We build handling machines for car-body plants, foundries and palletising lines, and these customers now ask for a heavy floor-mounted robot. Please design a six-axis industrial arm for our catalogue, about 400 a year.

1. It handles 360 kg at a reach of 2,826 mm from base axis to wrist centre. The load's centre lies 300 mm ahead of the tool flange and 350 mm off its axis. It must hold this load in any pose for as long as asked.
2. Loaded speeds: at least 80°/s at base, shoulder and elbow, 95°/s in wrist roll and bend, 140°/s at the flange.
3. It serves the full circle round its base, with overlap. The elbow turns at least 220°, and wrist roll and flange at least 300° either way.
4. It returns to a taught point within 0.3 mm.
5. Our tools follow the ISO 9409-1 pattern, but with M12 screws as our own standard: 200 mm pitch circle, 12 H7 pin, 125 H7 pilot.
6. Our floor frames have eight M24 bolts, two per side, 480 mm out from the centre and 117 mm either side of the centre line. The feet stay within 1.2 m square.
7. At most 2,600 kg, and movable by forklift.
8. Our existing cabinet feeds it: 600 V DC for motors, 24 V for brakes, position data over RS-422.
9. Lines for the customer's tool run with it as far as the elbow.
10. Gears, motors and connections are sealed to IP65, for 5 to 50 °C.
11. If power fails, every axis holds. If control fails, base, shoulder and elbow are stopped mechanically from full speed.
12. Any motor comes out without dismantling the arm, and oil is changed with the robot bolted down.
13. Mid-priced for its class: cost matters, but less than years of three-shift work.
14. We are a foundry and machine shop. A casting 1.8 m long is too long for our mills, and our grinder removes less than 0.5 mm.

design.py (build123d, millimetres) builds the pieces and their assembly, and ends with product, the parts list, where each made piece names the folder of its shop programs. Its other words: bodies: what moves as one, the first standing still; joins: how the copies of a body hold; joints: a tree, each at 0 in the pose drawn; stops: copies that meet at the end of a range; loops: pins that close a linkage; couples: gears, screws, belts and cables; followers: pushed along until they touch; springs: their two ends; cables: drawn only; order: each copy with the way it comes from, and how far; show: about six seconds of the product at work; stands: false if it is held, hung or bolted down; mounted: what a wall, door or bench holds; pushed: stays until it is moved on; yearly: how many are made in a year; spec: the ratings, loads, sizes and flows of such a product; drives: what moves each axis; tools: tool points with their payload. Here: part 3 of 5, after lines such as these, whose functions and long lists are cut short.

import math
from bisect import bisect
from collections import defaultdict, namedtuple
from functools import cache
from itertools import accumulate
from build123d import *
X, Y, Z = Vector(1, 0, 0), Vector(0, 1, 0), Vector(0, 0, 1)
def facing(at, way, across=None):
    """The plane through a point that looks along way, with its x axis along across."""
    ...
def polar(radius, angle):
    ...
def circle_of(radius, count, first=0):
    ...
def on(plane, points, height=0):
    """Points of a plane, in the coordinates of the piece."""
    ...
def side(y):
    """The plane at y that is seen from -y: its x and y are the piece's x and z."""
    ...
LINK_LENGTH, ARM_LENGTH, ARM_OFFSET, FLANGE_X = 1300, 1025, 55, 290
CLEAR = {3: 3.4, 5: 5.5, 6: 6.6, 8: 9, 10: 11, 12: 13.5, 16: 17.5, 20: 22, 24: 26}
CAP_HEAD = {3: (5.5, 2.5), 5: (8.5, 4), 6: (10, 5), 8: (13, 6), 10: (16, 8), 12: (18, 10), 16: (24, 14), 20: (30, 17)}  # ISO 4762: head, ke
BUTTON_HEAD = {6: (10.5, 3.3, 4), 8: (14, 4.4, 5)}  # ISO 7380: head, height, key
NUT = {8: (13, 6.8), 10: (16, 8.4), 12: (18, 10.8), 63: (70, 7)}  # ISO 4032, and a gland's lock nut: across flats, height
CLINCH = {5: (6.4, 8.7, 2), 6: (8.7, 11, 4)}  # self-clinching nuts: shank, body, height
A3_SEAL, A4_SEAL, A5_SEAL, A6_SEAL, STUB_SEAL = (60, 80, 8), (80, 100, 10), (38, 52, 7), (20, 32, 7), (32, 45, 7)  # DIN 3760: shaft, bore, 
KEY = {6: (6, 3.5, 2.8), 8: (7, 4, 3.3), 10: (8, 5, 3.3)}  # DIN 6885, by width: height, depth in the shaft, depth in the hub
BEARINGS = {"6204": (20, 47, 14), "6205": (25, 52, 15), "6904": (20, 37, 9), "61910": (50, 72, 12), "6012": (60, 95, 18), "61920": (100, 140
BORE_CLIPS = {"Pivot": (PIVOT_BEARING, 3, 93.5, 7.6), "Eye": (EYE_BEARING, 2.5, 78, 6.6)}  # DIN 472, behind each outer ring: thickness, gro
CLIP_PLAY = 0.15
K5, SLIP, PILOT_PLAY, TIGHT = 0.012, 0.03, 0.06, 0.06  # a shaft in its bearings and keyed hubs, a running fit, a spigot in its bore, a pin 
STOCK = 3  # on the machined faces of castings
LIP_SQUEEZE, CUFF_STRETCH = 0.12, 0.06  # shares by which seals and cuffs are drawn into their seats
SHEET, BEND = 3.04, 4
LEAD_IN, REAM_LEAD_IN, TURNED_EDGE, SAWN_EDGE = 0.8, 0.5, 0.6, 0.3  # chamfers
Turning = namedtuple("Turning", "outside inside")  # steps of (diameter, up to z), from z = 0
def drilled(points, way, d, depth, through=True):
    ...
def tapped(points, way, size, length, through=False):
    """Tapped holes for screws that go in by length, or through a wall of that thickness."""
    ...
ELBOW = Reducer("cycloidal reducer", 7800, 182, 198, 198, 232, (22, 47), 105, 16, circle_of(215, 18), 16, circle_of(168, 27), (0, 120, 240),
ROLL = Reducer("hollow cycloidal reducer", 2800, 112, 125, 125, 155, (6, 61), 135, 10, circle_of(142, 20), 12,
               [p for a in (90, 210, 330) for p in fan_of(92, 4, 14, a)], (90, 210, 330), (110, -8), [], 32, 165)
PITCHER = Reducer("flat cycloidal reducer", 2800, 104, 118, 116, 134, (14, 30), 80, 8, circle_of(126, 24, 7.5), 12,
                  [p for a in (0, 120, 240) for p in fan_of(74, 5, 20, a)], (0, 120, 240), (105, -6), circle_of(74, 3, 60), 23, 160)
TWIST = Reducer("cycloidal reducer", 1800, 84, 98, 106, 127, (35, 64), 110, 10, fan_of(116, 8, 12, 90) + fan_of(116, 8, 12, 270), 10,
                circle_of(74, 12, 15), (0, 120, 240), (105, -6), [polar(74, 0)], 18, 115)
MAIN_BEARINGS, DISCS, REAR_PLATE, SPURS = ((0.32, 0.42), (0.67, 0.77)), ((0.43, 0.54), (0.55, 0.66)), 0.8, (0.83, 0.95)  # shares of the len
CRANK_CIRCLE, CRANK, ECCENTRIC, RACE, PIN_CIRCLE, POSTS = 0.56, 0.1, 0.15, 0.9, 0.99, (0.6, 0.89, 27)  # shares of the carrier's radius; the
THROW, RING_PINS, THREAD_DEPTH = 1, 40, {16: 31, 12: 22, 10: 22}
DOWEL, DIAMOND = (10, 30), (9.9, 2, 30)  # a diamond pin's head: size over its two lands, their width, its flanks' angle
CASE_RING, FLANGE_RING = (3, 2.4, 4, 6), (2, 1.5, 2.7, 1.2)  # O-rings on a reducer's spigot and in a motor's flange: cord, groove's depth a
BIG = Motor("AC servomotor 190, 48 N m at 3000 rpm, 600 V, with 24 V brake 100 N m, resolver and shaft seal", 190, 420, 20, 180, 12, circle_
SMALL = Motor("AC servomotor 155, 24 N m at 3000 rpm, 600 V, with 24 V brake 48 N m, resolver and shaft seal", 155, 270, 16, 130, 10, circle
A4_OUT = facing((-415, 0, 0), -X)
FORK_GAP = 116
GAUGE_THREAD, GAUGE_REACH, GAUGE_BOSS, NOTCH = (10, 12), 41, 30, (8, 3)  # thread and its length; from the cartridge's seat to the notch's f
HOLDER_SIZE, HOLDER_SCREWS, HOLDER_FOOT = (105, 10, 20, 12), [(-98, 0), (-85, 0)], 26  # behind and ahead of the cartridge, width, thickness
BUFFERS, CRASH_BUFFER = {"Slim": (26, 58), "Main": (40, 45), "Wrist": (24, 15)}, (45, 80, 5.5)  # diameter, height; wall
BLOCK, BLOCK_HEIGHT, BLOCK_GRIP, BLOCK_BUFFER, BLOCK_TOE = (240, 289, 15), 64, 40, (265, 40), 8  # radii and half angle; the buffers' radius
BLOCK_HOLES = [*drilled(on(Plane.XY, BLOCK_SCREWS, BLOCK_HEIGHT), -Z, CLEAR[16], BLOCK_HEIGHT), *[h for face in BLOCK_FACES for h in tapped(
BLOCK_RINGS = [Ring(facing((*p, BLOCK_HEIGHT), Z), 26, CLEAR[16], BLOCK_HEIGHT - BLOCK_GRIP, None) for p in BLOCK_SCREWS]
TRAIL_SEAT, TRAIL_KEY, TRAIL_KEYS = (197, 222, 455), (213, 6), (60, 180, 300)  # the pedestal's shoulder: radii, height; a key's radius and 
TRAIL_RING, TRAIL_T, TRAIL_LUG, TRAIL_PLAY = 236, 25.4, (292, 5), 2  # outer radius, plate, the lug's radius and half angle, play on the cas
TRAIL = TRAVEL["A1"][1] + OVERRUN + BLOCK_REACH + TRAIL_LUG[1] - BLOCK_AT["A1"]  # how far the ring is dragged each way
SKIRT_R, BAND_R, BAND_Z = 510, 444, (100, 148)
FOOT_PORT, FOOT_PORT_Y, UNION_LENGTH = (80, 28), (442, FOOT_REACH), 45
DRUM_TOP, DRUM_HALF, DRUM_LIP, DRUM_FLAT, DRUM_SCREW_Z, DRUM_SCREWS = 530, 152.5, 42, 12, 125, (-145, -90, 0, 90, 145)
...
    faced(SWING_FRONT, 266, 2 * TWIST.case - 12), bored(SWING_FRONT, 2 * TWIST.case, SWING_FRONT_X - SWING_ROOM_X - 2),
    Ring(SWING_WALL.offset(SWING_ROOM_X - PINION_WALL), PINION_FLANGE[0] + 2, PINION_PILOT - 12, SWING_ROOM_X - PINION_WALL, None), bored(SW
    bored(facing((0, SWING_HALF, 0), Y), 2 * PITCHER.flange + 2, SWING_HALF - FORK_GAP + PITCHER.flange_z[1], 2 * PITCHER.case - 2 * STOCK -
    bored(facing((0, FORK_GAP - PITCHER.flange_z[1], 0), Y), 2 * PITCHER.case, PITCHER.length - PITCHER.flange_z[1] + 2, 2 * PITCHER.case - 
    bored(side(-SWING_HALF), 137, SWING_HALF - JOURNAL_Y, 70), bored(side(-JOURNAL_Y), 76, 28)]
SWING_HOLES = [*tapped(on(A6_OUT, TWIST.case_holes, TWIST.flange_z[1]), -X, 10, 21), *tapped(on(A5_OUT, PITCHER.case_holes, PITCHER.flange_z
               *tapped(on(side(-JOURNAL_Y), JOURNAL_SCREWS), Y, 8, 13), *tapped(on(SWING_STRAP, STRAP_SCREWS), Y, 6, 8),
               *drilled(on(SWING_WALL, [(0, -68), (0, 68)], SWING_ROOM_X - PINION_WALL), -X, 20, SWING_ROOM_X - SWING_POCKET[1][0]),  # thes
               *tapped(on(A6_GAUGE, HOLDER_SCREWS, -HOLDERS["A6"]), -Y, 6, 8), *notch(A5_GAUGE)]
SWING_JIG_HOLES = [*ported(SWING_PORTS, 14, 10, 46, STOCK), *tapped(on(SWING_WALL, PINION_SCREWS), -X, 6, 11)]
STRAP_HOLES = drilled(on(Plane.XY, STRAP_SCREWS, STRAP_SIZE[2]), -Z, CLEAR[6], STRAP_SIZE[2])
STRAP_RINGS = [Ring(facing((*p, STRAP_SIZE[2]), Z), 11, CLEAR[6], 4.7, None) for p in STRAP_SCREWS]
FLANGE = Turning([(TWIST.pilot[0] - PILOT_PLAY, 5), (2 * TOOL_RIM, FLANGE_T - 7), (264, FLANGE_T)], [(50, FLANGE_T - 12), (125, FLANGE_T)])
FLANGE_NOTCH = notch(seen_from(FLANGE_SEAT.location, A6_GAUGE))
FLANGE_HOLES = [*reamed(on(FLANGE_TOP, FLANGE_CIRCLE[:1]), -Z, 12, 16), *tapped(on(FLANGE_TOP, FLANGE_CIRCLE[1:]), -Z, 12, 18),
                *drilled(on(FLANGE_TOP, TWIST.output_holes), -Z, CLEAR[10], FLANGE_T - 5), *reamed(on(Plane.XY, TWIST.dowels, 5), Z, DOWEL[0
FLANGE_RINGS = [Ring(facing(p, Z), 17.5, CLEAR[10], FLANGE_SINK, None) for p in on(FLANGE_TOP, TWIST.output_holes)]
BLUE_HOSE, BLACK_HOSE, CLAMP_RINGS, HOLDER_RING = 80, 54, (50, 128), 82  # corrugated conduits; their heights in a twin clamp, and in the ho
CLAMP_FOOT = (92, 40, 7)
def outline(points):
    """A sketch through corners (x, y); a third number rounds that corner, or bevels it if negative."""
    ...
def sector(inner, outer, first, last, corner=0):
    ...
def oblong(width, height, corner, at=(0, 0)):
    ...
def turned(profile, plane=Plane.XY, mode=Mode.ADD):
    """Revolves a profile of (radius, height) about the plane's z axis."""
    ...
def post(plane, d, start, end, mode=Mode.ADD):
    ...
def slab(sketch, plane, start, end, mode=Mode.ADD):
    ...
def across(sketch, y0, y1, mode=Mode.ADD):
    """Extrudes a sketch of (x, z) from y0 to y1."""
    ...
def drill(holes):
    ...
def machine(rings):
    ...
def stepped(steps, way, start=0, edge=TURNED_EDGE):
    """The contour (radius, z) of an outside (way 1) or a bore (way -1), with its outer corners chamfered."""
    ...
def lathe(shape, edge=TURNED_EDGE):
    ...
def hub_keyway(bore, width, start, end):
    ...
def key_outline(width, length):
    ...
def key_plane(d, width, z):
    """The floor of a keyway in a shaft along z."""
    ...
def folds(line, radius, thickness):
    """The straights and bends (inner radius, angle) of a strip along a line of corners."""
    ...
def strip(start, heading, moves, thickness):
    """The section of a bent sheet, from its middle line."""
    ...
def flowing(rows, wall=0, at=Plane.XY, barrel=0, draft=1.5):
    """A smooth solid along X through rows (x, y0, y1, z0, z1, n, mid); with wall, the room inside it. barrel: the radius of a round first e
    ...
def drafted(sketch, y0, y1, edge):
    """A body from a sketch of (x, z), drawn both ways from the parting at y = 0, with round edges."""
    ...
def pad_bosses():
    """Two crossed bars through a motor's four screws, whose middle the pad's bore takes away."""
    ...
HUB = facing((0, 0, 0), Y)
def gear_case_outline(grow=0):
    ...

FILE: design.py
@cache
def arm_casting():
    seat, floor, axis = A3_SEAT.origin.Y - STOCK, A3_FLOOR.origin.Y, facing((0, 0, ARM_OFFSET), X)
    with BuildPart() as room:
        add(flowing(ARM_ROWS, ARM_WALL, OUTWARD))
        slab(oblong(700, 700, 0), axis, BULKHEAD_X[1], ARM_FRONT_X - 38, Mode.INTERSECT)
    with BuildPart() as case:  # holds the belts of A4 and A5
        slab(gear_case_outline(), axis, ARM_REAR_X - STOCK, BULKHEAD_X[1])
        fillet(case.faces().sort_by(Axis.X)[-1].edges(), 24)
    with BuildPart() as pad_room:  # behind the motor's flange
        turned([(0, -PAD_FLANGE), (PAD_ROOM_R, -PAD_FLANGE, 3), (PAD_ROOM_R + 2, -70), (0, -70)], A3_MOTOR)
        add(case.part, mode=Mode.SUBTRACT)
    with BuildPart() as arm:
        add(flowing(ARM_ROWS, 0, OUTWARD))
        add(case.part)
        turned([(0, ARM_FRONT_X - 70), (TUBE_R - 12, ARM_FRONT_X - 70), (TUBE_R, ARM_FRONT_X - 40, 30), (TUBE_R, ARM_FRONT_X + STOCK), (0, ARM_FRONT_X + STOCK)], axis)
        slab(oblong(104, 56, 14), HOLDER, -45, 0)
        slab(oblong(134, 60, 14), JUNCTION, -60, 0)
        turned([(0, STOCK), (PAD_R - 2, STOCK), (PAD_R + 2, -58, 6), (0, -58)], A3_MOTOR)
        add(room.part, mode=Mode.SUBTRACT)
        add(pad_room.part, mode=Mode.SUBTRACT)
        slab(pad_bosses(), A3_MOTOR, -A3_BOSS_DEPTH, 0)
        slab(oblong(*JUNCTION_ROOM), JUNCTION, -70, -ARM_WALL, Mode.SUBTRACT)
        turned([(0, seat), (ELBOW_R, seat, 5), (ELBOW_R, -158, 12), (250, -144, 40), (208, -111, 20), (0, -111)], HUB)  # round the A3 gear
        across(sector(*BUFFER_ARC[:4]), BUFFER_ARC[4], seat + 8)
        post(A3_GAUGE, GAUGE_BOSS, -15, 0)
        post(A3_GAUGE, GAUGE_BOSS - 6, 0, 20, Mode.SUBTRACT)
        post(A3_MOTOR, BIG.spigot - 2 * STOCK, -70, 10, Mode.SUBTRACT)
        turned([(0, seat - 1), (ELBOW.case - STOCK, seat - 1), (ELBOW.case - STOCK, -153), (ELBOW.case + 3, -149), (ELBOW.case + 3, floor, 3), (0, floor)], HUB, Mode.SUBTRACT)
        post(HUB, A3_SEAL[1] - 2 * STOCK, floor - 7, -80, Mode.SUBTRACT)
        slab(gear_case_outline(-GEAR_WALL), axis, ARM_REAR_X - 10, BULKHEAD_X[0], Mode.SUBTRACT)
        post(axis, 84, BULKHEAD_X[0] - 1, BULKHEAD_X[1] + 1, Mode.SUBTRACT)
        post(axis, ADAPTER_SPIGOT[0] - 2 * STOCK, ARM_FRONT_X - 50, ARM_FRONT_X + 10, Mode.SUBTRACT)
    return arm.part


def make_arm():
    with BuildPart() as arm:
        add(arm_casting())
        slab(gear_case_outline(1), ARM_REAR, 0, STOCK + 1, Mode.SUBTRACT)
        machine(ARM_RINGS)
        drill(ARM_HOLES + ARM_FIXING)
    return arm.part


@cache
def adapter_casting():
    low, top, bore = -ADAPTER_SPIGOT[1] - STOCK, ADAPTER_LENGTH + STOCK, A4_SEAL[1] / 2 - STOCK
    with BuildPart() as adapter:
        turned([(bore, low), (ADAPTER_SPIGOT[0] / 2 + STOCK, low), (ADAPTER_SPIGOT[0] / 2 + STOCK + 3, -STOCK), (TUBE_R - 1, -STOCK), (TUBE_R + 0.5, 86, 30), (ROLL.flange - 0.5, 100, 20), (ROLL.flange, top),
                (ROLL.case - STOCK, top), (ROLL.case - STOCK - 1, ADAPTER_FLANGE + STOCK, 4), (bore, ADAPTER_FLANGE + STOCK)])
        extrude(Pos(0, 0, top) * Rot(0, 0, A4_GAUGE_ANGLE) * oblong(24, HOLDER_SIZE[2] + 6, 3, (ADAPTER_PAD_R + STOCK - 12, 0)), ADAPTER_PAD_Z - top, taper=1.5)
    return adapter.part


def adapter_flat():
    """What is milled off the pad of the gauge's holder."""
    return Rot(0, 0, A4_GAUGE_ANGLE) * oblong(24, 60, 0, (ADAPTER_PAD_R + 12, 0))

def make_wrist_adapter():
    with BuildPart() as adapter:
        add(adapter_casting())
        machine(ADAPTER_RINGS)
        slab(adapter_flat(), Plane.XY, ADAPTER_PAD_Z - 1, ADAPTER_LENGTH + STOCK, Mode.SUBTRACT)
        drill(ADAPTER_HOLES + ADAPTER_SIDE_HOLES)
    return adapter.part


ALONG_X = facing((0, 0, 0), X)


def cheek_outline(radius, rear, corner=0):
    with BuildSketch() as sketch:
        with BuildLine():
            Polyline((0, radius), (rear, radius), (rear, -radius), (0, -radius))
            ThreePointArc((0, -radius), (radius, 0), (0, radius))
        make_face()
        if corner:
            fillet(sketch.vertices().group_by(Axis.X)[0], corner)
    return sketch.sketch


def flare(wall=0):
    """Trims a piece to the cone in which the wrist widens from its collar."""
    (r0, x0), (r1, x1) = FLARE
    turned([(0, x0 + wall), (r0, x0 + wall), (r1 + 87, x1 + 55 + wall), (r1 + 87, 200), (0, 200)], ALONG_X, Mode.INTERSECT)


@cache
def wrist_casting():
    rear = A4_OUT.origin.X - STOCK
    with BuildPart() as wrist:
        add(drafted(cheek_outline(CHEEK_R + 3.6, FLARE[0][1] - 10), -CHEEK_Y - STOCK, CHEEK_Y + STOCK, 0))
        flare()
        turned([(0, rear), (COLLAR_R, rear), (COLLAR_R, FLARE[0][1] + 4), (COLLAR_R - 12, -250), (0, -250)], ALONG_X)
        slab(oblong(*STRAP_SIZE[:2], 3), WRIST_STRAP, -30, 0)
        slab(oblong(46, GAUGE_BOSS, 10, (-12, 0)), A5_GAUGE, FORK_GAP + 1 - A5_GAUGE.origin.Y, 0)
        top = A5_STOPS[0]
        knee, lip = (top.origin + top.y_dir * (THROAT_X - top.origin.X) / top.y_dir.X), (top.origin + top.y_dir * (150 - top.origin.Z) / top.y_dir.Z)
        across(outline([(THROAT_X, -knee.Z, 20), (THROAT_X, knee.Z, 20), (lip.X, lip.Z), (150, 150), (150, -150), (lip.X, -lip.Z)]), -FORK_GAP - 1, FORK_GAP + 1, Mode.SUBTRACT)  # the fork
        for spot in STRAP_RELIEFS:
            across(oblong(*STRAP_RELIEF, spot), STRAP_RELIEF_Y, -FORK_GAP, Mode.SUBTRACT)
        post(HUB, 2 * A5_PAD_R, FORK_GAP - STOCK, FORK_GAP + 5)
        for way in (1, -1):  # belt pockets
            with BuildPart(mode=Mode.PRIVATE) as pocket:
                across(cheek_outline(POCKET_R, POCKET_X, 30), way * (POCKET_Y - 1), way * (CHEEK_Y + 10))
            add(pocket.part, mode=Mode.SUBTRACT)
            post(HUB, 2 * POCKET_R - 8, way * (POCKET_Y - 2), way * (POCKET_Y + STOCK))
            across(oblong(CARTRIDGE_FLAT - 2, CARTRIDGE_PAD[1] - 6, 20, (CROSS_X, 0)), way * (POCKET_Y - 2), way * (POCKET_Y + STOCK))
        for pad in IDLER_PADS:
            post(pad, IDLER_PAD_D, -2, STOCK)
        post(HUB, PITCHER.pilot[0] - 2 * STOCK, 100, 150, Mode.SUBTRACT)
        post(HUB, BEARINGS["61920"][1] - 2 * STOCK, -150, -100, Mode.SUBTRACT)
        cross = facing((CROSS_X, 0, 0), Y)
        post(cross, CARTRIDGE_D - 2 * STOCK, -150, 150, Mode.SUBTRACT)
        floor = A4_OUT.origin.X + COLLAR_T
        turned([(0, rear - 1), (CARTRIDGE_D / 2 - STOCK, rear - 1), (CARTRIDGE_D / 2 - STOCK, floor), (95, floor, 12), (95, -330), (0, -330)], ALONG_X, Mode.SUBTRACT)
        across(outline([(-352, -96, 24), (-248, -96, 14), (THROAT_X - 13, -48, 20), (THROAT_X - 13, 48, 20), (-248, 96, 14), (-352, 96, 24)]), -RELIEF_Y, RELIEF_Y, Mode.SUBTRACT)  # room of the bevel gears
    return wrist.part


def make_wrist_body():
    with BuildPart() as wrist:
        add(wrist_casting())
        for way in (1, -1):
            across(oblong(700, 300, 0, (-100, 0)), way * CHEEK_Y, way * (CHEEK_Y + 10), Mode.SUBTRACT)
            across(oblong(*CARTRIDGE_PAD, 20, (CROSS_X, 0)), way * POCKET_Y, way * (POCKET_Y + STOCK + 1), Mode.SUBTRACT)
        post(HUB, 2 * A5_PAD_R + 2, FORK_GAP - STOCK - 1, FORK_GAP, Mode.SUBTRACT)
        machine(WRIST_RINGS)
        groove(WRIST_REAR, *[COLLAR_RING[0] + COLLAR_RING[1] + way * COLLAR_RING[2] for way in (-1, 1)], -COLLAR_RING[3], 1)
        drill(WRIST_HOLES)
    return wrist.part


def cover_crown(wall=0):
    """The cover as a solid; with wall, what lies that far inside it."""
    rim, top = CHEEK_Y - STOCK, COVER_Y - wall
    with BuildSketch() as crown:  # half of the section
        with BuildLine():
            Polyline((0, top), (0, rim), (CHEEK_R, rim), (CHEEK_R - 0.6, top - 27))
            ThreePointArc((CHEEK_R - 0.6, top - 27), (60, top - 5.5), (0, top))
        make_face()
        fillet(crown.vertices().sort_by_distance((CHEEK_R, top - 27, 0))[0], 12)
    with BuildPart() as cover:
        half = Rot(0, -90, 0) * crown.sketch
        revolve(half, Axis.Y, 180)
        extrude([half.face(), half.face().mirror(Plane.XY)], 400, dir=-X)
        flare(1.2 * wall)
        x, length, height, floor = COVER_PANEL
        extrude(facing((x, floor - wall, 0), Y).location * oblong(length + 2 * wall, height + 2 * wall, 5 + wall), 12, dir=Y, taper=-10, mode=Mode.SUBTRACT)  # sunk panel
    return cover.part


@cache
def cover_casting():
    with BuildPart() as room:
        across(cheek_outline(POCKET_R, POCKET_X, 30), CHEEK_Y - 10, COVER_Y)
        add(cover_crown(COVER_WALL), mode=Mode.INTERSECT)
    with BuildPart() as cover:
        add(cover_crown())
        add(room.part, mode=Mode.SUBTRACT)
    return cover.part


def make_belt_cover():
    with BuildPart() as cover:
        add(cover_casting())
        across(oblong(700, 300, 0, (-100, 0)), CHEEK_Y - 10, CHEEK_Y, Mode.SUBTRACT)
        machine(COVER_RINGS)
        drill(COVER_HOLES)
    return cover.part


@cache
def swing_casting():
    room = PITCHER.case - STOCK - 2
    with BuildPart() as swing:
        add(flowing(SWING_ROWS, barrel=150))
        across(oblong(500, 400, 0), -SWING_HALF, SWING_HALF, Mode.INTERSECT)
        post(HUB, 2 * SWING_BOSS[0], SWING_BOSS[1], SWING_HALF)
        slab(oblong(40, GAUGE_BOSS - 6, 10, (-9, 0)), A5_GAUGE, SWING_BOSS[1] - A5_GAUGE.origin.Y, -GAUGE_REACH)
        turned([(0, SWING_HALF + 1), (room, SWING_HALF + 1), (room, -74, 20), (35, -74), (35, -SWING_HALF - 1), (0, -SWING_HALF - 1)], HUB, Mode.SUBTRACT)
        across(outline(SWING_POCKET), *SWING_POCKET_Y, Mode.SUBTRACT)
        turned([(0, 60), (PINION_PILOT / 2 - STOCK, 60), (PINION_PILOT / 2 - STOCK, SWING_ROOM_X), (TWIST.case - STOCK, SWING_ROOM_X, 2), (TWIST.case - STOCK, 200), (0, 200)], ALONG_X, Mode.SUBTRACT)
    return swing.part


def make_swing_housing():
    with BuildPart() as swing:
        add(swing_casting())
        machine(SWING_RINGS)
        drill(SWING_HOLES + SWING_JIG_HOLES)
    return swing.part


# ---------------------------------------------------------------- Sheet metal
def notch_outline():
    """A vee, down from the edge at y = 0."""
    return outline([(0, -NOTCH[1]), (NOTCH[0], NOTCH[1]), (-NOTCH[0], NOTCH[1])])


def make_drum():
    with BuildPart() as drum:
        slab(strip(DRUM_START, 0, DRUM_MOVES, SHEET), Plane.XY, BAND_Z[0], DRUM_TOP)
        slab(notch_outline(), facing(A1_GAUGE.offset(-GAUGE_REACH).origin, A1_GAUGE.x_dir.cross(Z), A1_GAUGE.x_dir), -SHEET, SHEET, Mode.SUBTRACT)
        drill([h for a in DRUM_SCREWS for h in drilled([(*polar(DRUM_R + SHEET, a), DRUM_SCREW_Z)], -Vector(polar(1, a)), CLEAR[8], SHEET)] + DRUM_HOLES)
    return drum.part


def channel(rear, front, half):
    """The folds of a sheet whose two flanges point to +x; the sizes are outside."""
    x, y = rear + SHEET / 2, half - SHEET / 2
    return folds([(front, y), (x, y), (x, -y), (front, -y)], BEND, SHEET)


def make_connection_box():
    with BuildPart() as box:
        across(strip(*folds(HOOD_LINE, BEND, SHEET), SHEET), BEND - BOX_HALF, BOX_HALF - BEND)
        slab(strip(*channel(BOX_X[0], BOX_X[1], BOX_HALF + SHEET), SHEET), Plane.XY, BOX_STEP + SHEET + BEND, BOX_Z[1] - SHEET - BEND)
        for way in (1, -1):
            across(outline(HOOD_SIDE), way * BOX_HALF, way * (BOX_HALF + SHEET))
            drill(drilled(on(side(way * (BOX_HALF + SHEET)), BOX_SCREWS + PLATE_SCREWS), -way * Y, CLEAR[6], SHEET))
        slab(oblong(*PANEL_SLOT[2:], 10, PANEL_SLOT[:2]), PANEL, -SHEET - 1, 1, Mode.SUBTRACT)
        drill(BOX_HOLES + drilled([hole.origin for hole in ACCESS], -Z, ACCESS_D, SHEET))
    return box.part


def make_connector_plate():
    with BuildPart() as plate:
        slab(strip(*channel(BOX_X[1], BOX_X[1] + PLATE_LIP, BOX_HALF), SHEET), Plane.XY, *PLATE_Z)
        slab(oblong(*MOTOR_SOCKET_CUT, 3, MOTOR_SOCKET), PLATE, -SHEET - 1, 1, Mode.SUBTRACT)
        drill(drilled(on(PLATE, [DATA_SOCKET]), X, DATA_SOCKET_CUT, SHEET) + drilled(on(PLATE, [SUPPLY_PORT]), X, SUPPLY_CUT, SHEET) + drilled(on(PLATE, [EARTH]), X, CLEAR[8], SHEET) + PLATE_HOLES)
    return plate.part


def lid_section(width):
    u, top = (width - LID_SHEET) / 2, LID_SIZE[2] - LID_SHEET / 2
    return folds([(u, 0), (u, top), (-u, top), (-u, 0)], LID_BEND, LID_SHEET)


def lid_walls():
    """Length of the long and the short walls, which lap at the corners, and their height; welds shut the laps and reliefs."""
    return LID_SIZE[0], LID_SIZE[1] - 2 * (LID_SHEET + LID_GAP), LID_SIZE[2] - LID_SHEET - LID_BEND - 1


def make_converter_cover():
    (width, height, depth), (long, short, high) = LID_SIZE, lid_walls()
    with BuildPart() as cover:
        for plane, span, other in ((side(0), width, height), (ALONG_X, height, width)):
            flat = other / 2 - LID_SHEET - LID_BEND
            slab(strip(*lid_section(span), LID_SHEET), plane, -flat, flat)
        for way in (1, -1):
            extrude(oblong(long, LID_SHEET, 0, (0, way * (height - LID_SHEET) / 2)), high)
            extrude(oblong(LID_SHEET, short, 0, (way * (width - LID_SHEET) / 2, 0)), high)
        drill(drilled(on(Plane.XY, LID_POSTS, depth), -Z, CLEAR[6], LID_SHEET))
    return cover.part


def make_guard():
    with BuildPart() as guard:
        across(strip(*folds(GUARD_LINE, BEND, SHEET), SHEET), *GUARD_Y)
        drill(GUARD_HOLES)
    return guard.part


def trailing_outlines():
    """The ring with its lug, and its bore with the notches."""
    bore, notch, half = TRAIL_SEAT[0] + TRAIL_PLAY, TRAIL_KEY[0] + TRAIL_PLAY, TRAIL_KEY[1] + TRAIL
    with BuildSketch() as outside:
        Circle(TRAIL_RING)
        add(sector(bore, TRAIL_LUG[0], -TRAIL_LUG[1], TRAIL_LUG[1]))
        fillet([v for v in outside.vertices() if v.X > 0], 5)
    with BuildSketch() as inside:
        Circle(bore)
        for angle in TRAIL_KEYS:
            add(sector(bore - 5, notch, angle - half, angle + half, 2))
    return outside.sketch, inside.sketch


def make_trailing_ring():
    outside, inside = trailing_outlines()
    with BuildPart() as ring:
        extrude(outside, TRAIL_T)
        extrude(inside, TRAIL_T, mode=Mode.SUBTRACT)
    return ring.part


def make_converter_board():
    with BuildPart() as board:
        extrude(oblong(*BOARD_SIZE, 3), BOARD_T)
        drill(drilled(on(Plane.XY, BOARD_HOLES), Z, 3.2, BOARD_T))
    return board.part


# ---------------------------------------------------------------- Milled pieces
def make_stop_segment():
    with BuildPart() as segment:
        across(sector(*SEGMENT, 4), STOP_FLOOR_Y, STOP_FLOOR_Y - SEGMENT_T)
        machine(SEGMENT_RINGS)
        drill(SEGMENT_DRILLING)
    return segment.part


def stop_block_outline():
    (inner, outer, half), (x, y) = BLOCK, polar(BLOCK_BUFFER[0], BLOCK[2])
    ends = half + BLOCK_TOE
    with BuildSketch() as sketch:
        add(sector(inner, outer, -ends, ends))
        add(Pos(x - y / math.tan(math.radians(ends)), 0) * sector(10, outer, -ends, ends), mode=Mode.INTERSECT)
        fillet(sketch.vertices(), 2)
    return sketch.sketch


def make_stop_block():
    with BuildPart() as block:
        extrude(stop_block_outline(), BLOCK_HEIGHT)
        machine(BLOCK_RINGS)
        drill(BLOCK_HOLES)
    return block.part


def make_gauge_strap():
    with BuildPart() as strap:
        extrude(oblong(*STRAP_SIZE[:2], 3), STRAP_SIZE[2])
        machine(STRAP_RINGS)
        drill(STRAP_HOLES)
    return strap.part


def holder_outline(axis):
    """A gauge's holder from its side, with the cartridge's seat at the origin."""
    (behind, ahead, _, thick), high = HOLDER_SIZE, HOLDERS[axis]
    foot = [(HOLDER_FOOT - behind, -thick, 6), (HOLDER_FOOT - behind, -high)] if high > thick else []
    return outline([(-behind, 0), (ahead, 0, -3), (ahead, -thick), *foot, (-behind, -high)])


def holder_holes(axis):
    return [*drilled(on(Plane.XY, HOLDER_SCREWS), -Z, CLEAR[6], HOLDERS[axis]), *tapped([(0, 0, 0)], -Z, GAUGE_THREAD[0], HOLDER_SIZE[3], True)]


def gauge_holder(axis):
    with BuildPart() as holder:
        across(holder_outline(axis), -HOLDER_SIZE[2] / 2, HOLDER_SIZE[2] / 2)
        drill(holder_holes(axis))
    return holder.part


def make_a4_gauge_holder():
    return gauge_holder("A4")


def make_a6_gauge_holder():
    return gauge_holder("A6")


def slide_outlines():
    """For the two sliding motors: the slots for their spigots and screws, and the channels for the screws' heads."""
    slot = lambda d, at: Pos(at) * Rot(0, 0, 90) * key_outline(d, d + MOTOR_SLIDE)
    return ([slot(SMALL.spigot, spot) for spot in SLIDING], [slot(CLEAR[SMALL.screw], (u + x, v + y)) for u, v in SLIDING for x, y in SMALL.holes],
            [oblong(*HEAD_CHANNEL[:2], 5, (u + x, v)) for u, v in SLIDING for x, _ in SMALL.holes[:2]])


def make_motor_plate():
    spigots, screw_slots, channels = slide_outlines()
    with BuildPart() as plate:
        extrude(gear_case_outline(), MOTOR_PLATE_T)
        for sketches, depth in ((spigots + screw_slots, MOTOR_PLATE_T), (channels, HEAD_CHANNEL[2])):
            for sketch in sketches:
                extrude(sketch, depth, mode=Mode.SUBTRACT)
        machine(MOTOR_PLATE_RINGS)
        drill(MOTOR_PLATE_HOLES)
    return plate.part


def spacer_outline():
    return oblong(SMALL.square, SMALL.square, 20)


def make_motor_spacer():
    with BuildPart() as spacer:
        slab(spacer_outline(), Plane.XY, -SPACER_SPIGOT, SPACER_T)
        machine(SPACER_RINGS)
        drill(SPACER_HOLES)
    return spacer.part


def eye_outline(radius, reach, half, lug=0):
    """A round eye with a shank that reaches along x."""
    with BuildSketch() as sketch:
        Circle(radius)
        add(oblong(abs(reach), 2 * half, 0, (reach / 2, 0)))
        fillet([v for v in sketch.vertices() if abs(abs(v.Y) - half) < 0.01 and abs(v.X) < radius], 20)
        if lug:  # a flat on top
            add(outline([(0, 0), (0, radius), (lug, radius, 10), polar(radius, 90 - 2 * math.degrees(math.atan(lug / radius)))]))
    return sketch.sketch


def clip_groove(name):
    size, thickness, floor, _ = BORE_CLIPS[name]
    post(side(-size[3] / 2), floor, 0, thickness + CLIP_PLAY, Mode.SUBTRACT)


def make_rear_head():
    with BuildPart() as head:
        across(eye_outline(REAR_HEAD_R, REAR_HEAD_X, HEAD_HALF, GUARD_LUG), -HEAD_HALF, HEAD_HALF)
        machine(REAR_HEAD_RINGS)
        clip_groove("Pivot")
        drill(REAR_HEAD_HOLES)
    return head.part


def groove(plane, inner, outer, start, end):
    turned([(inner / 2, start), (outer / 2, start), (outer / 2, end), (inner / 2, end)], plane, Mode.SUBTRACT)


def make_front_head():
    with BuildPart() as head:
        slab(oblong(2 * HEAD_HALF, 2 * HEAD_HALF, 4), ALONG_X, FRONT_HEAD_X[0], CUFF_X)
        machine(FRONT_HEAD_RINGS)
        groove(ALONG_X, ROD_D - 2, *ROD_GROOVE)
        groove(ALONG_X, O_RING[0] + O_RING[1] - O_RING[2], O_RING[0] + O_RING[1] + O_RING[2], BARREL_X[1] - 1, BARREL_X[1] + O_RING[3])
        drill(FRONT_HEAD_HOLES)
    return head.part


def manifold_outline():
    (y0, y1, y2, y3), (z0, z1) = MANIFOLD_Y, MANIFOLD_Z
    return outline([(y1, HEAD_HALF), (y2, HEAD_HALF), (y2, z0, 12), (y3, z0, 6), (y3, z1, 6), (y0, z1, 6), (y0, z0, 6), (y1, z0, 12)])


def manifold_reliefs():
    """The bevel's outline on its own face, and the notches for the screws' heads, which are open to the front."""
    return oblong(84, MANIFOLD_BEVEL_Y[1] - MANIFOLD_BEVEL_Y[0], 0, (-26, 0)), [Pos(x + MANIFOLD_NOTCH / 2, y) * key_outline(MANIFOLD_NOTCH, 2 * MANIFOLD_NOTCH) for x, y in MANIFOLD_SCREWS]

def make_manifold():
    bevel, notches = manifold_reliefs()
    with BuildPart() as manifold:
        slab(manifold_outline(), ALONG_X, *MANIFOLD_X)
        slab(bevel, BEVEL_FACE, 0, MANIFOLD_Z[1] - MANIFOLD_BEVEL[0], Mode.SUBTRACT)
        for sketch in notches:
            slab(sketch, Plane.XY, MANIFOLD_SEAT_Z, MANIFOLD_Z[1], Mode.SUBTRACT)
        machine(MANIFOLD_RINGS)
        drill(MANIFOLD_HOLES)
    return manifold.part


def make_rod_eye():
    with BuildPart() as eye:
        across(eye_outline(EYE_R, -EYE_SHANK, EYE_NECK / 2), -EYE_WIDTH / 2, EYE_WIDTH / 2)
        machine(EYE_RINGS)
        clip_groove("Eye")
        drill(EYE_HOLES)
    return eye.part


# ---------------------------------------------------------------- Turned and ground pieces
def round_piece(shape, holes=(), rings=(), grooves=(), flats=0, edge=TURNED_EDGE):
    length = shape.outside[-1][1]
    with BuildPart() as piece:
        lathe(shape, edge)
        for floor, start, end in grooves:
            groove(Plane.XY, floor, 400, start, end)
        if flats:
            extrude(oblong(flats, 400, 0), length, mode=Mode.INTERSECT)
        machine(rings)
        if holes:
            drill(holes)
    return piece.part


def cone(d, end, way):
    """The two points (radius, z) of a lead-in at the end of a diameter; way: (1 to widen or -1 to narrow, 1 at the far end or -1 at the near one)."""
    length, angle = SEAL_CONE
    return [(d / 2, end - way[1] * length), (d / 2 + way[0] * length * math.tan(math.radians(angle)), end)]


BARREL_MOUTH = cone(BORE_D, BARREL.outside[0][1], (1, 1))
ROD_ENDS = [cone(ROD.outside[0][0], end, (-1, way)) for end, way in ((0, -1), (ROD_LENGTH, 1))]


def make_barrel():
    with BuildPart() as barrel:
        lathe(BARREL, SAWN_EDGE)
        turned([*BARREL_MOUTH, *[(0, z) for _, z in BARREL_MOUTH[::-1]]], mode=Mode.SUBTRACT)
    return barrel.part


def make_piston():
    with BuildPart() as piston:
        lathe(PISTON)
        groove(Plane.XY, PISTON_GROOVE[0], BORE_D + 2, *PISTON_GROOVE[1:])
        groove(Plane.XY, ROD_D - 2, *SEAT_GROOVE)
    return piston.part


def make_piston_rod():
    with BuildPart() as rod:
        turned([(0, 0), *ROD_ENDS[0][::-1], *ROD_ENDS[1], (0, ROD_LENGTH)])
        drill(ROD_HOLES)
    return rod.part


def make_pivot_pin():
    return round_piece(PIVOT_PIN, PIVOT_PIN_HOLES)


def make_pivot_sleeve():
    return round_piece(PIVOT_SLEEVE)


def make_lock_spacer():
    return round_piece(LOCK_SPACER)


def make_pivot_cap():
    return round_piece(PIVOT_CAP)


def make_crank_pin():
    return round_piece(CRANK_PIN_SHAPE, CRANK_PIN_HOLES, grooves=[KEEPER_GROOVE])


def make_cartridge():
    return round_piece(CARTRIDGE, CARTRIDGE_HOLES, grooves=[CARTRIDGE_GROOVE], flats=CARTRIDGE_FLAT)


def make_journal():
    return round_piece(JOURNAL, JOURNAL_HOLES, grooves=[JOURNAL_GROOVE, JOURNAL_RING_GROOVE])


def make_bearing_holder():
    return round_piece(BEARING_HOLDER)


def make_centring_ring():
    return round_piece(CENTRING_RING)


def make_pinion_holder():
    return round_piece(PINION_HOLDER, PINION_HOLDER_HOLES, PINION_HOLDER_RINGS)


def make_tool_flange():
    return round_piece(FLANGE, FLANGE_HOLES + FLANGE_NOTCH, FLANGE_RINGS)


def shaft_shape(shaft):
    length = shaft.end - shaft.start
    steps = [step for d, start, end in shaft.reliefs for step in ((shaft.d + K5, start - shaft.start), (d, end - shaft.start))]
    return Turning([*steps, (shaft.d + K5, length)], [(shaft.bore, length)] * bool(shaft.bore))


def keyed(shape, shaft, edge=SAWN_EDGE):
    with BuildPart() as piece:
        lathe(shape, edge)
        for middle, length in shaft.keys:
            slab(key_outline(shaft.key, length), key_plane(shaft.d, shaft.key, middle - shaft.start), 0, 10, Mode.SUBTRACT)
    return piece.part


def make_a4_tube():
    return keyed(shaft_shape(A4_TUBE), A4_TUBE)


def make_a5_tube():
    return keyed(shaft_shape(A5_TUBE), A5_TUBE)


def make_a6_shaft():
    return keyed(shaft_shape(A6_SHAFT), A6_SHAFT)


def make_stub_shaft():
    return keyed(STUB, STUB_SHAFT, TURNED_EDGE)


def make_pinion_shaft():
    return keyed(PINION_SHAPE, PINION_SHAFT, TURNED_EDGE)


# ---------------------------------------------------------------- Pulleys behind the elbow
def set_screw_hole(hub, bore, z):
    return tapped([(0, hub / 2, z)], -Y, SET_SCREW[0], (hub - bore) / 2 + 1, True)


def sheave_holes(sheave):
    """The set screw's thread, and its way in if it lies under the teeth."""
    z, sunk = sheave.set_screw_z, 0 < sheave.set_screw_z - sheave.teeth_from < REAR_FACE
    return drilled([(0, REAR_D / 2, z)], -Y, CLEAR[SET_SCREW[0]], (REAR_D - sheave.set_screw_d) / 2, False) * sunk + set_screw_hole(sheave.set_screw_d, sheave.bore, z)


def sheave_groove(less=0):
    """Mouth, flank, bottom, flank and mouth of the groove on +x; less: the radius of a cutter that follows it."""
    radius, deep, flare = BELT_GROOVE
    centre = Vector(REAR_D / 2 - deep, 0)
    (a, b), out = [centre + Vector(polar(radius - less, way * (90 + flare))) for way in (-1, 1)], [Vector(polar(4, way * flare)) for way in (-1, 1)]
    return [a + out[0], a, centre - Vector(radius - less, 0), b, b + out[1]]


def sheave_piece(sheave):
    points = sheave_groove()
    with BuildPart() as gap:
        with BuildSketch(Plane.XY.offset(sheave.teeth_from)):
            with BuildLine():
                ThreePointArc(*points[1:4])
                Polyline(points[3], points[4], points[0], points[1])
            make_face()
        extrude(amount=REAR_FACE)
    with BuildPart() as wheel:
        lathe(sheave.shape)
        hub_keyway(sheave.bore, sheave.key, 0, sheave.shape.outside[-1][1])
        with PolarLocations(0, REAR_TEETH, 180 / REAR_TEETH):
            add(gap.part, mode=Mode.SUBTRACT)
        drill(sheave_holes(sheave))
    return wheel.part


def make_a4_pulley():
    return sheave_piece(A4_PULLEY)


def make_a5_pulley():
    return sheave_piece(A5_PULLEY)


# ---------------------------------------------------------------- Bought parts
def revolved(profile):
    with BuildPart() as part:
        turned(profile)
    return part.part


def sleeve(inner, outer, start, end):
    return revolved([(inner / 2, start), (outer / 2, start), (outer / 2, end), (inner / 2, end)])


def hexagon(across_flats):
    with BuildSketch() as sketch:
        RegularPolygon(across_flats / 2, 6, major_radius=False)
    return sketch.sketch


def shank(d, length):
    return [(0, -length), (d / 2 - 0.6, -length), (d / 2, 0.6 - length), (d / 2, 0)]


def socketed(profile, key, depth):
    top = max(p[1] for p in profile)
    with BuildPart() as part:
        turned(profile)
        slab(hexagon(key), Plane.XY, top - depth, top, Mode.SUBTRACT)
    return part.part


def cap_screw(d, length):
    head, key = CAP_HEAD[d]
    return socketed([*shank(d, length), (head / 2, 0), (head / 2, 0.9 * d), (head / 2 - 0.09 * d, d), (0, d)], key, 0.55 * d)


def button_screw(d, length):
    head, high, key = BUTTON_HEAD[d]
    return socketed([*shank(d, length), (head / 2, 0), (head / 2, 0.15 * high), (0.45 * head, 0.42 * high), (0.34 * head, 0.78 * high), (0.22 * head, high), (0, high)], key, 0.55 * high)


def hex_screw(d, length):
    with BuildPart() as screw:
        turned([*shank(d, length), (0, 0)])
        extrude(hexagon(NUT[d][0]), 0.64 * d)
    return screw.part


def set_screw(d, length, key=None):
    return socketed([*shank(d, length), (0, 0)], key or d / 2, min(d, length) / 2)


def clinch_nut(d):
    neck, body, height = CLINCH[d]
    return revolved([(d / 2, -0.9), (neck / 2, -0.9), (neck / 2, 0), (body / 2, 0), (body / 2, height), (d / 2, height)])


def threaded_rod(d, length):
    return revolved([*shank(d, length), (0, 0)])


def nut(d):
    flats, height = NUT[d]
    with BuildPart() as part:
        extrude(hexagon(flats), height)
        turned([(d / 2, 0), (flats / 2, 0), (0.58 * flats, 0.12 * height), (0.58 * flats, 0.88 * height), (flats / 2, height), (d / 2, height)], mode=Mode.INTERSECT)
    return part.part


def spherical_washer():
    """Its top lies on z = 0; its spherical face is drawn as the cone that it bears on"""
    bore, rim = [(d / 2, -WASHER_SEAT[1] - 0.3 * (WASHER_SEAT[0] - d)) for d in SPHERICAL_WASHER]
    return revolved([(bore[0], 0), (rim[0], 0), rim, bore])


def dowel_pin():
    r, length = DOWEL[0] / 2, DOWEL[1]
    return revolved([(0, 0), (r - 1, 0), (r, 1), (r, length - 1), (r - 1, length), (0, length)])


def diamond_pin():
    """Its round shank stands on z = 0, and its head hangs below, with the lands on the y axis."""
    (d, land, flank), r, half = DIAMOND, (DOWEL[0] + K5) / 2, DOWEL[1] / 2
    waist = land / 2 + d / 2 * math.tan(math.radians(flank))
    with BuildPart() as pin:
        turned([(0, -half), (d / 2 - 1, -half), (d / 2, 2 - half), (d / 2, 0), (0, 0)])
        slab(outline([(waist, 0), (land / 2, d / 2), (-land / 2, d / 2), (-waist, 0), (-land / 2, -d / 2), (land / 2, -d / 2)]), Plane.XY, -half, 0, Mode.INTERSECT)
        turned([(0, 0), (r, 0), (r, half - 1), (r - 1, half), (0, half)])
    return pin.part


def parallel_key(width, length):
    with BuildPart() as key:
        extrude(key_outline(width, length), KEY[width][0])
    return key.part


def standoff(d, flats, height, stud):
    with BuildPart() as part:
        extrude(hexagon(flats), height)
        post(Plane.XY, d, -stud, 0)
        post(Plane.XY, d, height - 2 * d, height, Mode.SUBTRACT)
    return part.part


def bearing_ring(number, outer):
    d, big, width = BEARINGS[number]
    r, corner = d / 2 + 0.16 * (big - d), 0.6
    if not outer:
        return revolved([(d / 2, 0, corner), (r, 0), (r, width), (d / 2, width, corner)])
    land = big / 2 - 0.16 * (big - d)
    return revolved([(r + 0.25, 0.3), (land, 0.3), (land, 0), (big / 2, 0, corner), (big / 2, width, corner), (land, width), (land, width - 0.3), (r + 0.25, width - 0.3)])


def spherical_ring(size, outer):
    d, big, inner_width, outer_width, sphere = size
    half, r = (outer_width if outer else inner_width) / 2, sphere / 2 + SLIP * outer
    edge = min(half, outer_width / 2 + 4)
    neck = math.sqrt(r * r - edge * edge)
    with BuildPart() as ring:
        with BuildSketch(Plane.XZ):
            with BuildLine():
                ThreePointArc((neck, -edge), (r, 0), (neck, edge))
                rest = [(neck, half)] * (half > edge) + ([(big / 2 - 1, half), (big / 2, half - 1)] if outer else [(d / 2 + 0.6, half), (d / 2, half - 0.6)])
                Polyline((neck, edge), *rest, *[(u, -v) for u, v in rest[::-1]], (neck, -edge))
            make_face()
        revolve(axis=Axis.Z)
    return ring.part


def circlip():
    inner, back, lug, lug_width, gap, hole = JOURNAL_GROOVE[0] / 2, 9, 9.6, 7, 9.8, 3.5
    apart = (gap + lug_width) / 2
    with BuildPart() as clip:
        with BuildSketch() as flat:
            with Locations((0, 0.2 * back)):
                Circle(inner + 0.8 * back)
            with Locations((-apart, -0.6 * inner), (apart, -0.6 * inner)):
                Rectangle(lug_width, inner + lug, align=(Align.CENTER, Align.MAX))
            Circle(inner + lug, mode=Mode.INTERSECT)
            Circle(inner, mode=Mode.SUBTRACT)
            Rectangle(gap, inner + 2 * lug, align=(Align.CENTER, Align.MAX), mode=Mode.SUBTRACT)
            fillet(flat.vertices(), 0.15 * back)
            with Locations([(way * apart, -math.sqrt((inner + lug - hole) ** 2 - apart ** 2)) for way in (1, -1)]):
                Circle(hole / 2, mode=Mode.SUBTRACT)
        extrude(amount=3)
    return clip.part


def bore_circlip(name):
    _, thickness, floor, back = BORE_CLIPS[name]
    outer, lug, gap, hole = floor / 2, back + 1, 0.2 * floor, 3
    apart = (gap + lug) / 2
    with BuildPart() as clip:
        with BuildSketch():
            Circle(outer)
            with Locations((0, -0.2 * back)):
                Circle(outer - 0.8 * back, mode=Mode.SUBTRACT)
            Rectangle(gap + 2 * lug, outer, align=(Align.CENTER, Align.MAX))
            Circle(outer, mode=Mode.INTERSECT)
            Circle(outer - lug, mode=Mode.SUBTRACT)
            Rectangle(gap, outer, align=(Align.CENTER, Align.MAX), mode=Mode.SUBTRACT)
            with Locations([(way * apart, -math.sqrt((outer - lug / 2) ** 2 - apart ** 2)) for way in (1, -1)]):
                Circle(hole / 2, mode=Mode.SUBTRACT)
        extrude(amount=thickness)
    return clip.part


def o_ring(bore, cord):
    with BuildPart() as ring:
        Torus((bore + cord) / 2, cord / 2)
    return ring.part


def cup_seal(inner, outer, height, squeeze_in, squeeze_out):
    r, w = inner / 2, (outer - inner) / 2
    return revolved([(r + u * w, v * height) for u, v in ((0.5, 0.55), (0.3, 1), (0.12, 1), (-squeeze_in, 0.82), (0.05, 0), (0.95, 0), (1 + squeeze_out, 0.82), (0.88, 1), (0.7, 1))])


def shaft_seal(d, outside, width):
    """Its open side, toward the oil, looks along z; the lip is drawn as it sits on the shaft."""
    section = ((0.93, 0), (1, 0.1), (1, 0.9), (0.93, 1), (0.72, 1), (0.72, 0.28), (0.3, 0.28), (0.36, 0.88), (0.23, 0.95), (0, 0.72), (0.2, 0.28), (0.22, 0))
    return revolved([(d / 2 + u * (outside - d) / 2, v * width) for u, v in section])


def screw_plug(d, key):
    return socketed([*shank(d, 12), (d / 2 + 2.5, 0), (d / 2 + 2.5, 4), (0, 4)], key, 7.5)


def buffer(size, plate):
    d, height = BUFFERS[size]
    return revolved([*shank(8, 12), (d / 2, 0), (d / 2, 2), (0, 2)] if plate else [(0, 2), (d / 2, 2), (d / 2, height, 3), (0, height)])


def crash_buffer():
    d, height, wall = CRASH_BUFFER
    return revolved([*shank(8, 12), (d / 2, 0), (d / 2, height, 2), (3, height), (3, height - wall), (d / 2 - wall, height - wall), (d / 2 - wall, wall), (0, wall)])


def gauge_cartridge():
    """With its cap on, and its pin drawn back by its spring."""
    with BuildPart() as part:
        turned([(0, 2 - GAUGE_REACH), (1.5, 4 - GAUGE_REACH), (1.5, 7 - GAUGE_REACH), (4, 7 - GAUGE_REACH), (4, -GAUGE_THREAD[1]), (GAUGE_THREAD[0] / 2, -GAUGE_THREAD[1]), (GAUGE_THREAD[0] / 2, 0),
                (6.5, 0), (6.5, 20, 2), (0, 20)])
        extrude(hexagon(14), 6)
    return part.part


def breather():
    with BuildPart() as part:
        turned([*shank(5, 5), (3, 0), (3, 7, 1), (0, 7)])
        extrude(hexagon(8), 3)
    return part.part


def access_plug():
    r = ACCESS_D / 2
    return revolved([(0, -1), (r - 3, -1), (r - 3, -SHEET - 4), (r + 0.3, -SHEET - 4), (r + 0.3, 0), (r + 3, 0), (r + 3, 2, 1), (0, 2)])


def accumulator():
    neck, end = FLASK_NECK, FLASK_LENGTH
    with BuildPart() as flask:
        turned([(4, -FLASK_STUD), *shank(22, FLASK_STUD)[1:], (24, 0), (24, neck - 14), (30, neck - 14), (30, neck), (FLASK_R, neck + 14, 64), (FLASK_R, end - 14, 64), (16, end - 4), (16, end + 10, 3), (0, end + 10),
                (0, end - 12), (FLASK_R - 8, end - 22, 56), (FLASK_R - 8, neck + 22, 56), (4, neck + 8)])
    return flask.part


def fitting(profile, flats, hexagon_z):
    """A part that screws into an M14 port, with a hexagon for the spanner."""
    with BuildPart() as part:
        turned([*shank(14, 12), *profile])
        slab(hexagon(flats), Plane.XY, *hexagon_z)
    return part.part


def gauge(glass):
    return revolved([(0, 58), (30, 58), (30, 60), (0, 60)]) if glass else fitting([(7, 22), (31, 22, 4), (32, 52), (34.5, 52), (34.5, 62, 1.5), (28, 62), (28, 60), (30, 60), (30, 58), (0, 58)], 19, (0, 16))


def filling_valve():
    return fitting([(7, 26), (10, 26), (10, 44, 2), (0, 44)], 19, (0, 14))


def hose_union():
    with BuildPart() as part:
        turned([(4, -10), *shank(14, 10)[1:], (7, 12), (9, 12), (9, UNION_LENGTH, 1), (4, UNION_LENGTH)])
        slab(hexagon(19) - disc(8), Plane.XY, 4, 12)
    return part.part


def burst_disc():
    return fitting([(7, 18), (15, 18), (15, 126, 8), (0, 126)], 27, (0, 18))


def gaiter():
    (start, end), (neck, root, crest) = GAITER_X, GAITER_R
    length, rod, cuff = end - start - 1, ROD_D / 2 * (1 - CUFF_STRETCH), GAITER_SEAT[0] / 2 * (1 - CUFF_STRETCH)
    pleats = [(crest if k % 2 else root, 20 + k * (length - 36) / 8) for k in range(9)]
    inside = [(r - 3, z) for r, z in pleats[1:-1]]
    return revolved([(cuff, 1), (neck, 1), (neck, 17), *pleats, (rod + 6, length - 10), (rod + 6, length), (rod, length), (rod, length - 13), (root - 3, length - 19), *inside[::-1],
                     (root - 3, 23), (cuff, 19)])


def hose_clamp(rings):
    """Rings of (bore, outside, width, height) on a foot; the hoses run along x."""
    with BuildPart() as clamp:
        extrude(oblong(*CLAMP_FOOT[:2], 6), CLAMP_FOOT[2])
        extrude(oblong(26, CLAMP_FOOT[1] - 6, 4), rings[-1][3])
        for bore, outside, width, height in rings:
            turned([(0, -width / 2), (outside / 2, -width / 2, 9), (outside / 2, width / 2, 9), (0, width / 2)], facing((0, 0, height), X))
            for way in (1, -1):  # ears of the two halves
                slab(oblong(22, 14, 4, (0, way * (outside / 2 + 2))), Plane.XY, height - 12, height + 12)
        for bore, outside, width, height in rings:
            post(facing((0, 0, height), X), bore + 1, -60, 60, Mode.SUBTRACT)
        drill(drilled(on(Plane.XY, CLAMP_SCREWS), Z, CLEAR[8], CLAMP_FOOT[2]))
    return clamp.part


def loop_clamp():
    """For the two conduits in the drum, side by side; they run along x."""
    apart, high = LANES[1] - LANES[0], LOOP_CLAMP_HEIGHT
    rings = [facing((0, way * apart / 2, high), X) for way in (1, -1)]
    with BuildPart() as clamp:
        extrude(oblong(*CLAMP_FOOT[:2], 6), CLAMP_FOOT[2])
        extrude(oblong(26, CLAMP_FOOT[1], 4), high + 24)
        for ring in rings:
            post(ring, LOOP_RING, -15, 15)
        for ring in rings:
            post(ring, BLACK_HOSE + 1, -20, 20, Mode.SUBTRACT)
        drill(drilled(on(Plane.XY, CLAMP_SCREWS), Z, CLEAR[8], CLAMP_FOOT[2]))
    return clamp.part


def junction_box():
    length, width, height = JUNCTION_SIZE
    with BuildPart() as box:
        extrude(oblong(length, width, 10), height)
        fillet(box.faces().sort_by(Axis.Z)[-1].edges(), 5)
        extrude(oblong(2 * JUNCTION_SCREWS[1][0] + 20, 40, 6), CLAMP_FOOT[2])
        post(JUNCTION_INLET, BLACK_HOSE + 12, -1, 14)
        for glands, (flats, high) in ((POWER_GLANDS, POWER_GLAND), (SIGNAL_GLANDS, SIGNAL_GLAND)):
            for gland in glands:
                slab(hexagon(flats), gland, -high - 1, -high / 2)
                post(gland, flats - 2, -high / 2, 0)
        drill(drilled(on(Plane.XY, JUNCTION_SCREWS), Z, CLEAR[8], CLAMP_FOOT[2]))
    return box.part


def socket(flange, body, insert, screws, size, height):
    with BuildPart() as part:
        extrude(flange, SOCKET_FLANGE)
        extrude(body, height)
        extrude(insert, -SOCKET_DEPTH)
        slab(scale(insert, 0.8, mode=Mode.PRIVATE), Plane.XY, height - 12, height, Mode.SUBTRACT)
        drill(drilled(on(Plane.XY, screws), Z, CLEAR[size], SOCKET_FLANGE))
    return part.part


def disc(d):
    with BuildSketch() as sketch:
        Circle(d / 2)
    return sketch.sketch


def motor_socket():
    width, height = MOTOR_SOCKET_CUT
    return socket(oblong(45, 140, 4), oblong(43, 118, 4), oblong(width - 1, height - 1, 3), MOTOR_SOCKET_SCREWS, 5, 28)


def data_socket():
    return socket(oblong(32, 32, 3), disc(23), disc(DATA_SOCKET_CUT - 0.2), DATA_SOCKET_SCREWS, 3, 22)


def grommet():
    width, height = PANEL_SLOT[2:]
    with BuildPart() as part:
        extrude(oblong(width + 8, height + 8, 14), 3)
        extrude(oblong(width + 0.6, height + 0.6, 10.3), -SHEET - 6)
        drill(drilled(on(Plane.XY, GROMMET_HOLES, 3), -Z, SIGNAL_D + 0.2, SHEET + 9))
    return part.part


def lid_gasket():
    width, height = LID_SIZE[0] - LID_SHEET, LID_SIZE[1] - LID_SHEET
    with BuildPart() as part:
        for way, mode in ((1, Mode.ADD), (-1, Mode.SUBTRACT)):
            extrude(oblong(width + way * LID_GASKET[0], height + way * LID_GASKET[0], 0), LID_GASKET[1], mode=mode)
    return part.part


def conduit_fitting():
    return revolved([*shank(SUPPLY_THREAD, 14), (NUT[SUPPLY_THREAD][0] / 2, 0), (NUT[SUPPLY_THREAD][0] / 2, SUPPLY_DEPTH, 3), (0, SUPPLY_DEPTH)])


def cable_lug():
    with BuildPart() as lug:
        add(sleeve(8.4, 16, 0, 2))
        extrude(oblong(8, 16, 0, (0, -13)), 2)
        post(facing((0, -18, 5), -Y), 10, 0, 14)
    return lug.part


def hub(bore, key, length, outside, screw_z):
    """Cuts the keyway and the set screw's thread of a bought hub."""
    hub_keyway(bore, key, *length)
    drill(set_screw_hole(outside, bore, screw_z))


def half_gap(module, teeth, radius, backlash):
    """Half the angle of the gap between two involute teeth of 20 degrees, at a radius."""
    pitch, involute = module * teeth / 2, lambda a: math.tan(a) - a
    base = pitch * math.cos(math.radians(20))
    return math.degrees((math.pi * module / 4 + backlash / 2) / pitch - involute(math.radians(20)) + involute(math.acos(min(base / radius, 1))))


def mitre_gear(gear):
    m, half = BEVEL_MODULE, math.sqrt(0.5)
    cone = m * gear.teeth * half
    spot = lambda share, high: (share * (cone + high) * half, share * (cone - high) * half)
    toe, back = 1 - gear.face / cone, spot(1, -2.2 * m)
    flank = [(h, (cone + h) * math.tan(math.radians(half_gap(m, gear.teeth / half, cone + h, BACKLASH)))) for h in (-1.25 * m, -0.4 * m, 0.4 * m, 1.3 * m)]
    near, far = [[(spot(share, h)[0], share * w * way, spot(share, h)[1]) for way in (1, -1) for h, w in flank[::way]] for share in (toe - 0.05, 1.05)]
    gap = Solid(Shell([Face(Wire.make_polygon(corners)) for corners in (near, far, *[(near[k - 1], near[k], far[k], far[k - 1]) for k in range(len(near))])])).fix()
    front = spot(toe, -1.6 * m)
    with BuildPart() as wheel:
        turned([(0, front[1]), front, spot(toe, m), spot(1, m), back, *stepped(gear.hub, 1, back[1], 0.4)[1:], (0, gear.hub[-1][1])])
        for (d, end), start in zip(gear.bore, [0] + [z for _, z in gear.bore]):
            post(Plane.XY, d, start, end, Mode.SUBTRACT)
        hub(gear.bore[-1][0], gear.key, (gear.bore[-2][1] if gear.bore[1:] else 0, gear.bore[-1][1]), gear.hub[0][0], gear.set_screw_z)
        with PolarLocations(0, gear.teeth, 360 * gear.phase / gear.teeth):
            add(gap, mode=Mode.SUBTRACT)
    return wheel.part


def tooth_outline(grow=0):
    half = [(u + grow, -BELT_LAND - deep - grow * bool(deep)) for u, deep in BELT_TOOTH]
    return [(-u, h) for u, h in half[::-1]] + half


def pulley(flanged):
    y0, y1, y2, y3, y4 = PULLEY_Y
    rim = [polar(PULLEY_PITCH_R + h - 0.02, math.degrees(((k + 0.5) * BELT_PITCH + u) / PULLEY_PITCH_R)) for k in range(PULLEY_TEETH) for u, h in tooth_outline(0.1)]
    with BuildPart() as wheel:
        slab(outline(rim), Plane.XY, y2, y3)
        add([sleeve(10, d, start, end) for d, start, end in (((32, y0, y1), (2 * PULLEY_R, y1, y2), (2 * PULLEY_R, y3, y4)) if flanged else ((32, y0, y2),))])
        post(Plane.XY, STUB_SHAFT.d, y0, y4, Mode.SUBTRACT)
        hub(STUB_SHAFT.d, STUB_SHAFT.key, (y0, y4), 2 * PULLEY_PITCH_R, BELT_Y)
    return wheel.part


def idler(roller):
    """The roller or its eccentric, on the axis of the screw."""
    centre, (start, end) = facing((IDLER_THROW, 0, -POCKET_Y), Z), IDLER_Y
    with BuildPart() as part:
        if roller:
            turned([(IDLER_HUB / 2 + SLIP, start), (IDLER_D / 2, start, -0.5), (IDLER_D / 2, end, -0.5), (IDLER_HUB / 2 + SLIP, end)], centre)
        else:
            post(centre, IDLER_HUB, POCKET_Y, end)
            post(Plane.XY, CLEAR[10], 0, end, Mode.SUBTRACT)
            post(Plane.XY, CAP_HEAD[10][0] + 1, IDLER_SEAT_Y - POCKET_Y, end, Mode.SUBTRACT)
            slab(Pos(11, 0) * hexagon(8), centre, end - 6, end, Mode.SUBTRACT)  # for the key that turns it
    return part.part

def belt(wheels, width):
    """Runs counterclockwise round wheels (x, y, pitch radius); a negative radius is an idler on its back. The teeth are counted from the first straight."""
    pairs = [(Vector(a[:2]), a[2], Vector(b[:2]), b[2]) for a, b in zip(wheels, wheels[1:] + wheels[:1])]
    normals = [math.degrees(math.atan2((b - a).Y, (b - a).X) + math.asin((r - s) / (b - a).length)) - 90 for a, r, b, s in pairs]
    spans = []  # centre, radius and outward angle, at the start and at the end
    for (a, r, b, s), angle, following in zip(pairs, normals, normals[1:] + normals[:1]):
        spans += [(a, b, r, s, angle, angle), (b, b, s, s, angle, angle + (following - angle) % math.copysign(360, s))]

    def spot(span, share, h):
        centre, radius, angle = [start + (end - start) * share for start, end in zip(span[::2], span[1::2])]
        return centre + Vector(polar(radius + h, angle))

    ends = [0, *accumulate(math.radians(span[5] - span[4]) * span[2] or (spot(span, 1, 0) - spot(span, 0, 0)).length for span in spans)]
    teeth = round(ends[-1] / BELT_PITCH)
    places = [(bisect(ends, s := (k + 0.5) * ends[-1] / teeth + u) - 1, s, h) for k in range(teeth) for u, h in tooth_outline()]
    with BuildPart() as part:
        with BuildSketch():
            with BuildLine():
                for k, span in enumerate(spans):
                    if k % 2:
                        ThreePointArc(*[spot(span, share, BELT_BACK) for share in (0, 0.5, 1)])
                    else:
                        Line(spot(span, 0, BELT_BACK), spot(span, 1, BELT_BACK))
            make_face()
            add(outline([tuple(spot(spans[k], (s - ends[k]) / (ends[k + 1] - ends[k]), h))[:2] for k, s, h in places]), mode=Mode.SUBTRACT)
        extrude(amount=width / 2, both=True)
    return part.part


def coupling():
    d, start, end = COUPLING
    joint = A6_SHAFT.start - 1 - start
    with BuildPart() as part:
        lathe(Turning([(d, end - start)], [(SMALL.shaft[0], joint), (A6_SHAFT.d, end - start)]))
        hub_keyway(SMALL.shaft[0], 10, 0, joint)
        hub(A6_SHAFT.d, A6_SHAFT.key, (joint, end - start), d, A6_SHAFT.keys[0][0] - start)
    return part.part


# ---------------------------------------------------------------- The parts of a cycloidal reducer
def case_bore(gear):
    return gear.carrier + 0.45 * (min(gear.case, gear.nose) - gear.carrier)


def cranks_of(gear):
    return [polar(CRANK_CIRCLE * gear.carrier, a + 60) for a in gear.posts]


def reducer_case(gear):
    bore, (front, rear), r = case_bore(gear), (DISCS[0][0] - 0.01, DISCS[1][1] + 0.01), PIN_CIRCLE * gear.carrier
    low, high = gear.flange_z
    with BuildPart() as case:
        turned([(bore, 3), (gear.nose, 3), (gear.nose, low), (gear.flange - 1.5, low), (gear.flange, low + 1.5), (gear.flange, high), (gear.case - PILOT_PLAY / 2, high), (gear.case - PILOT_PLAY / 2, gear.length - 1),
                (gear.case - 1, gear.length), (bore, gear.length), (bore, rear * gear.length), (r, rear * gear.length), (r, front * gear.length), (bore, front * gear.length)])
        with BuildSketch(Plane.XY.offset(front * gear.length)):
            with PolarLocations(r, RING_PINS):
                Circle(0.02 * gear.carrier)
        extrude(amount=(rear - front) * gear.length)
        _, deep, wide, away = CASE_RING
        groove(Plane.XY, 2 * (gear.case - deep), 2 * gear.case + 2, high + away - wide / 2, high + away + wide / 2)
        if gear is PITCHER:  # a rear plate, with windows for the oil
            add(sleeve(34, 2 * bore + 1, SPURS[1] * gear.length + 0.7, gear.length))
            drill(drilled(on(Plane.XY, circle_of(bore - 30, 6), gear.length), -Z, 50, (1 - SPURS[1]) * gear.length))
        if gear is TWIST:
            extrude(oblong(2 * SWING_HALF, 400, 0), gear.length, mode=Mode.INTERSECT)
        drill(drilled(on(Plane.XY, gear.case_holes, low), Z, CLEAR[gear.case_screw], high - low))
    return case.part
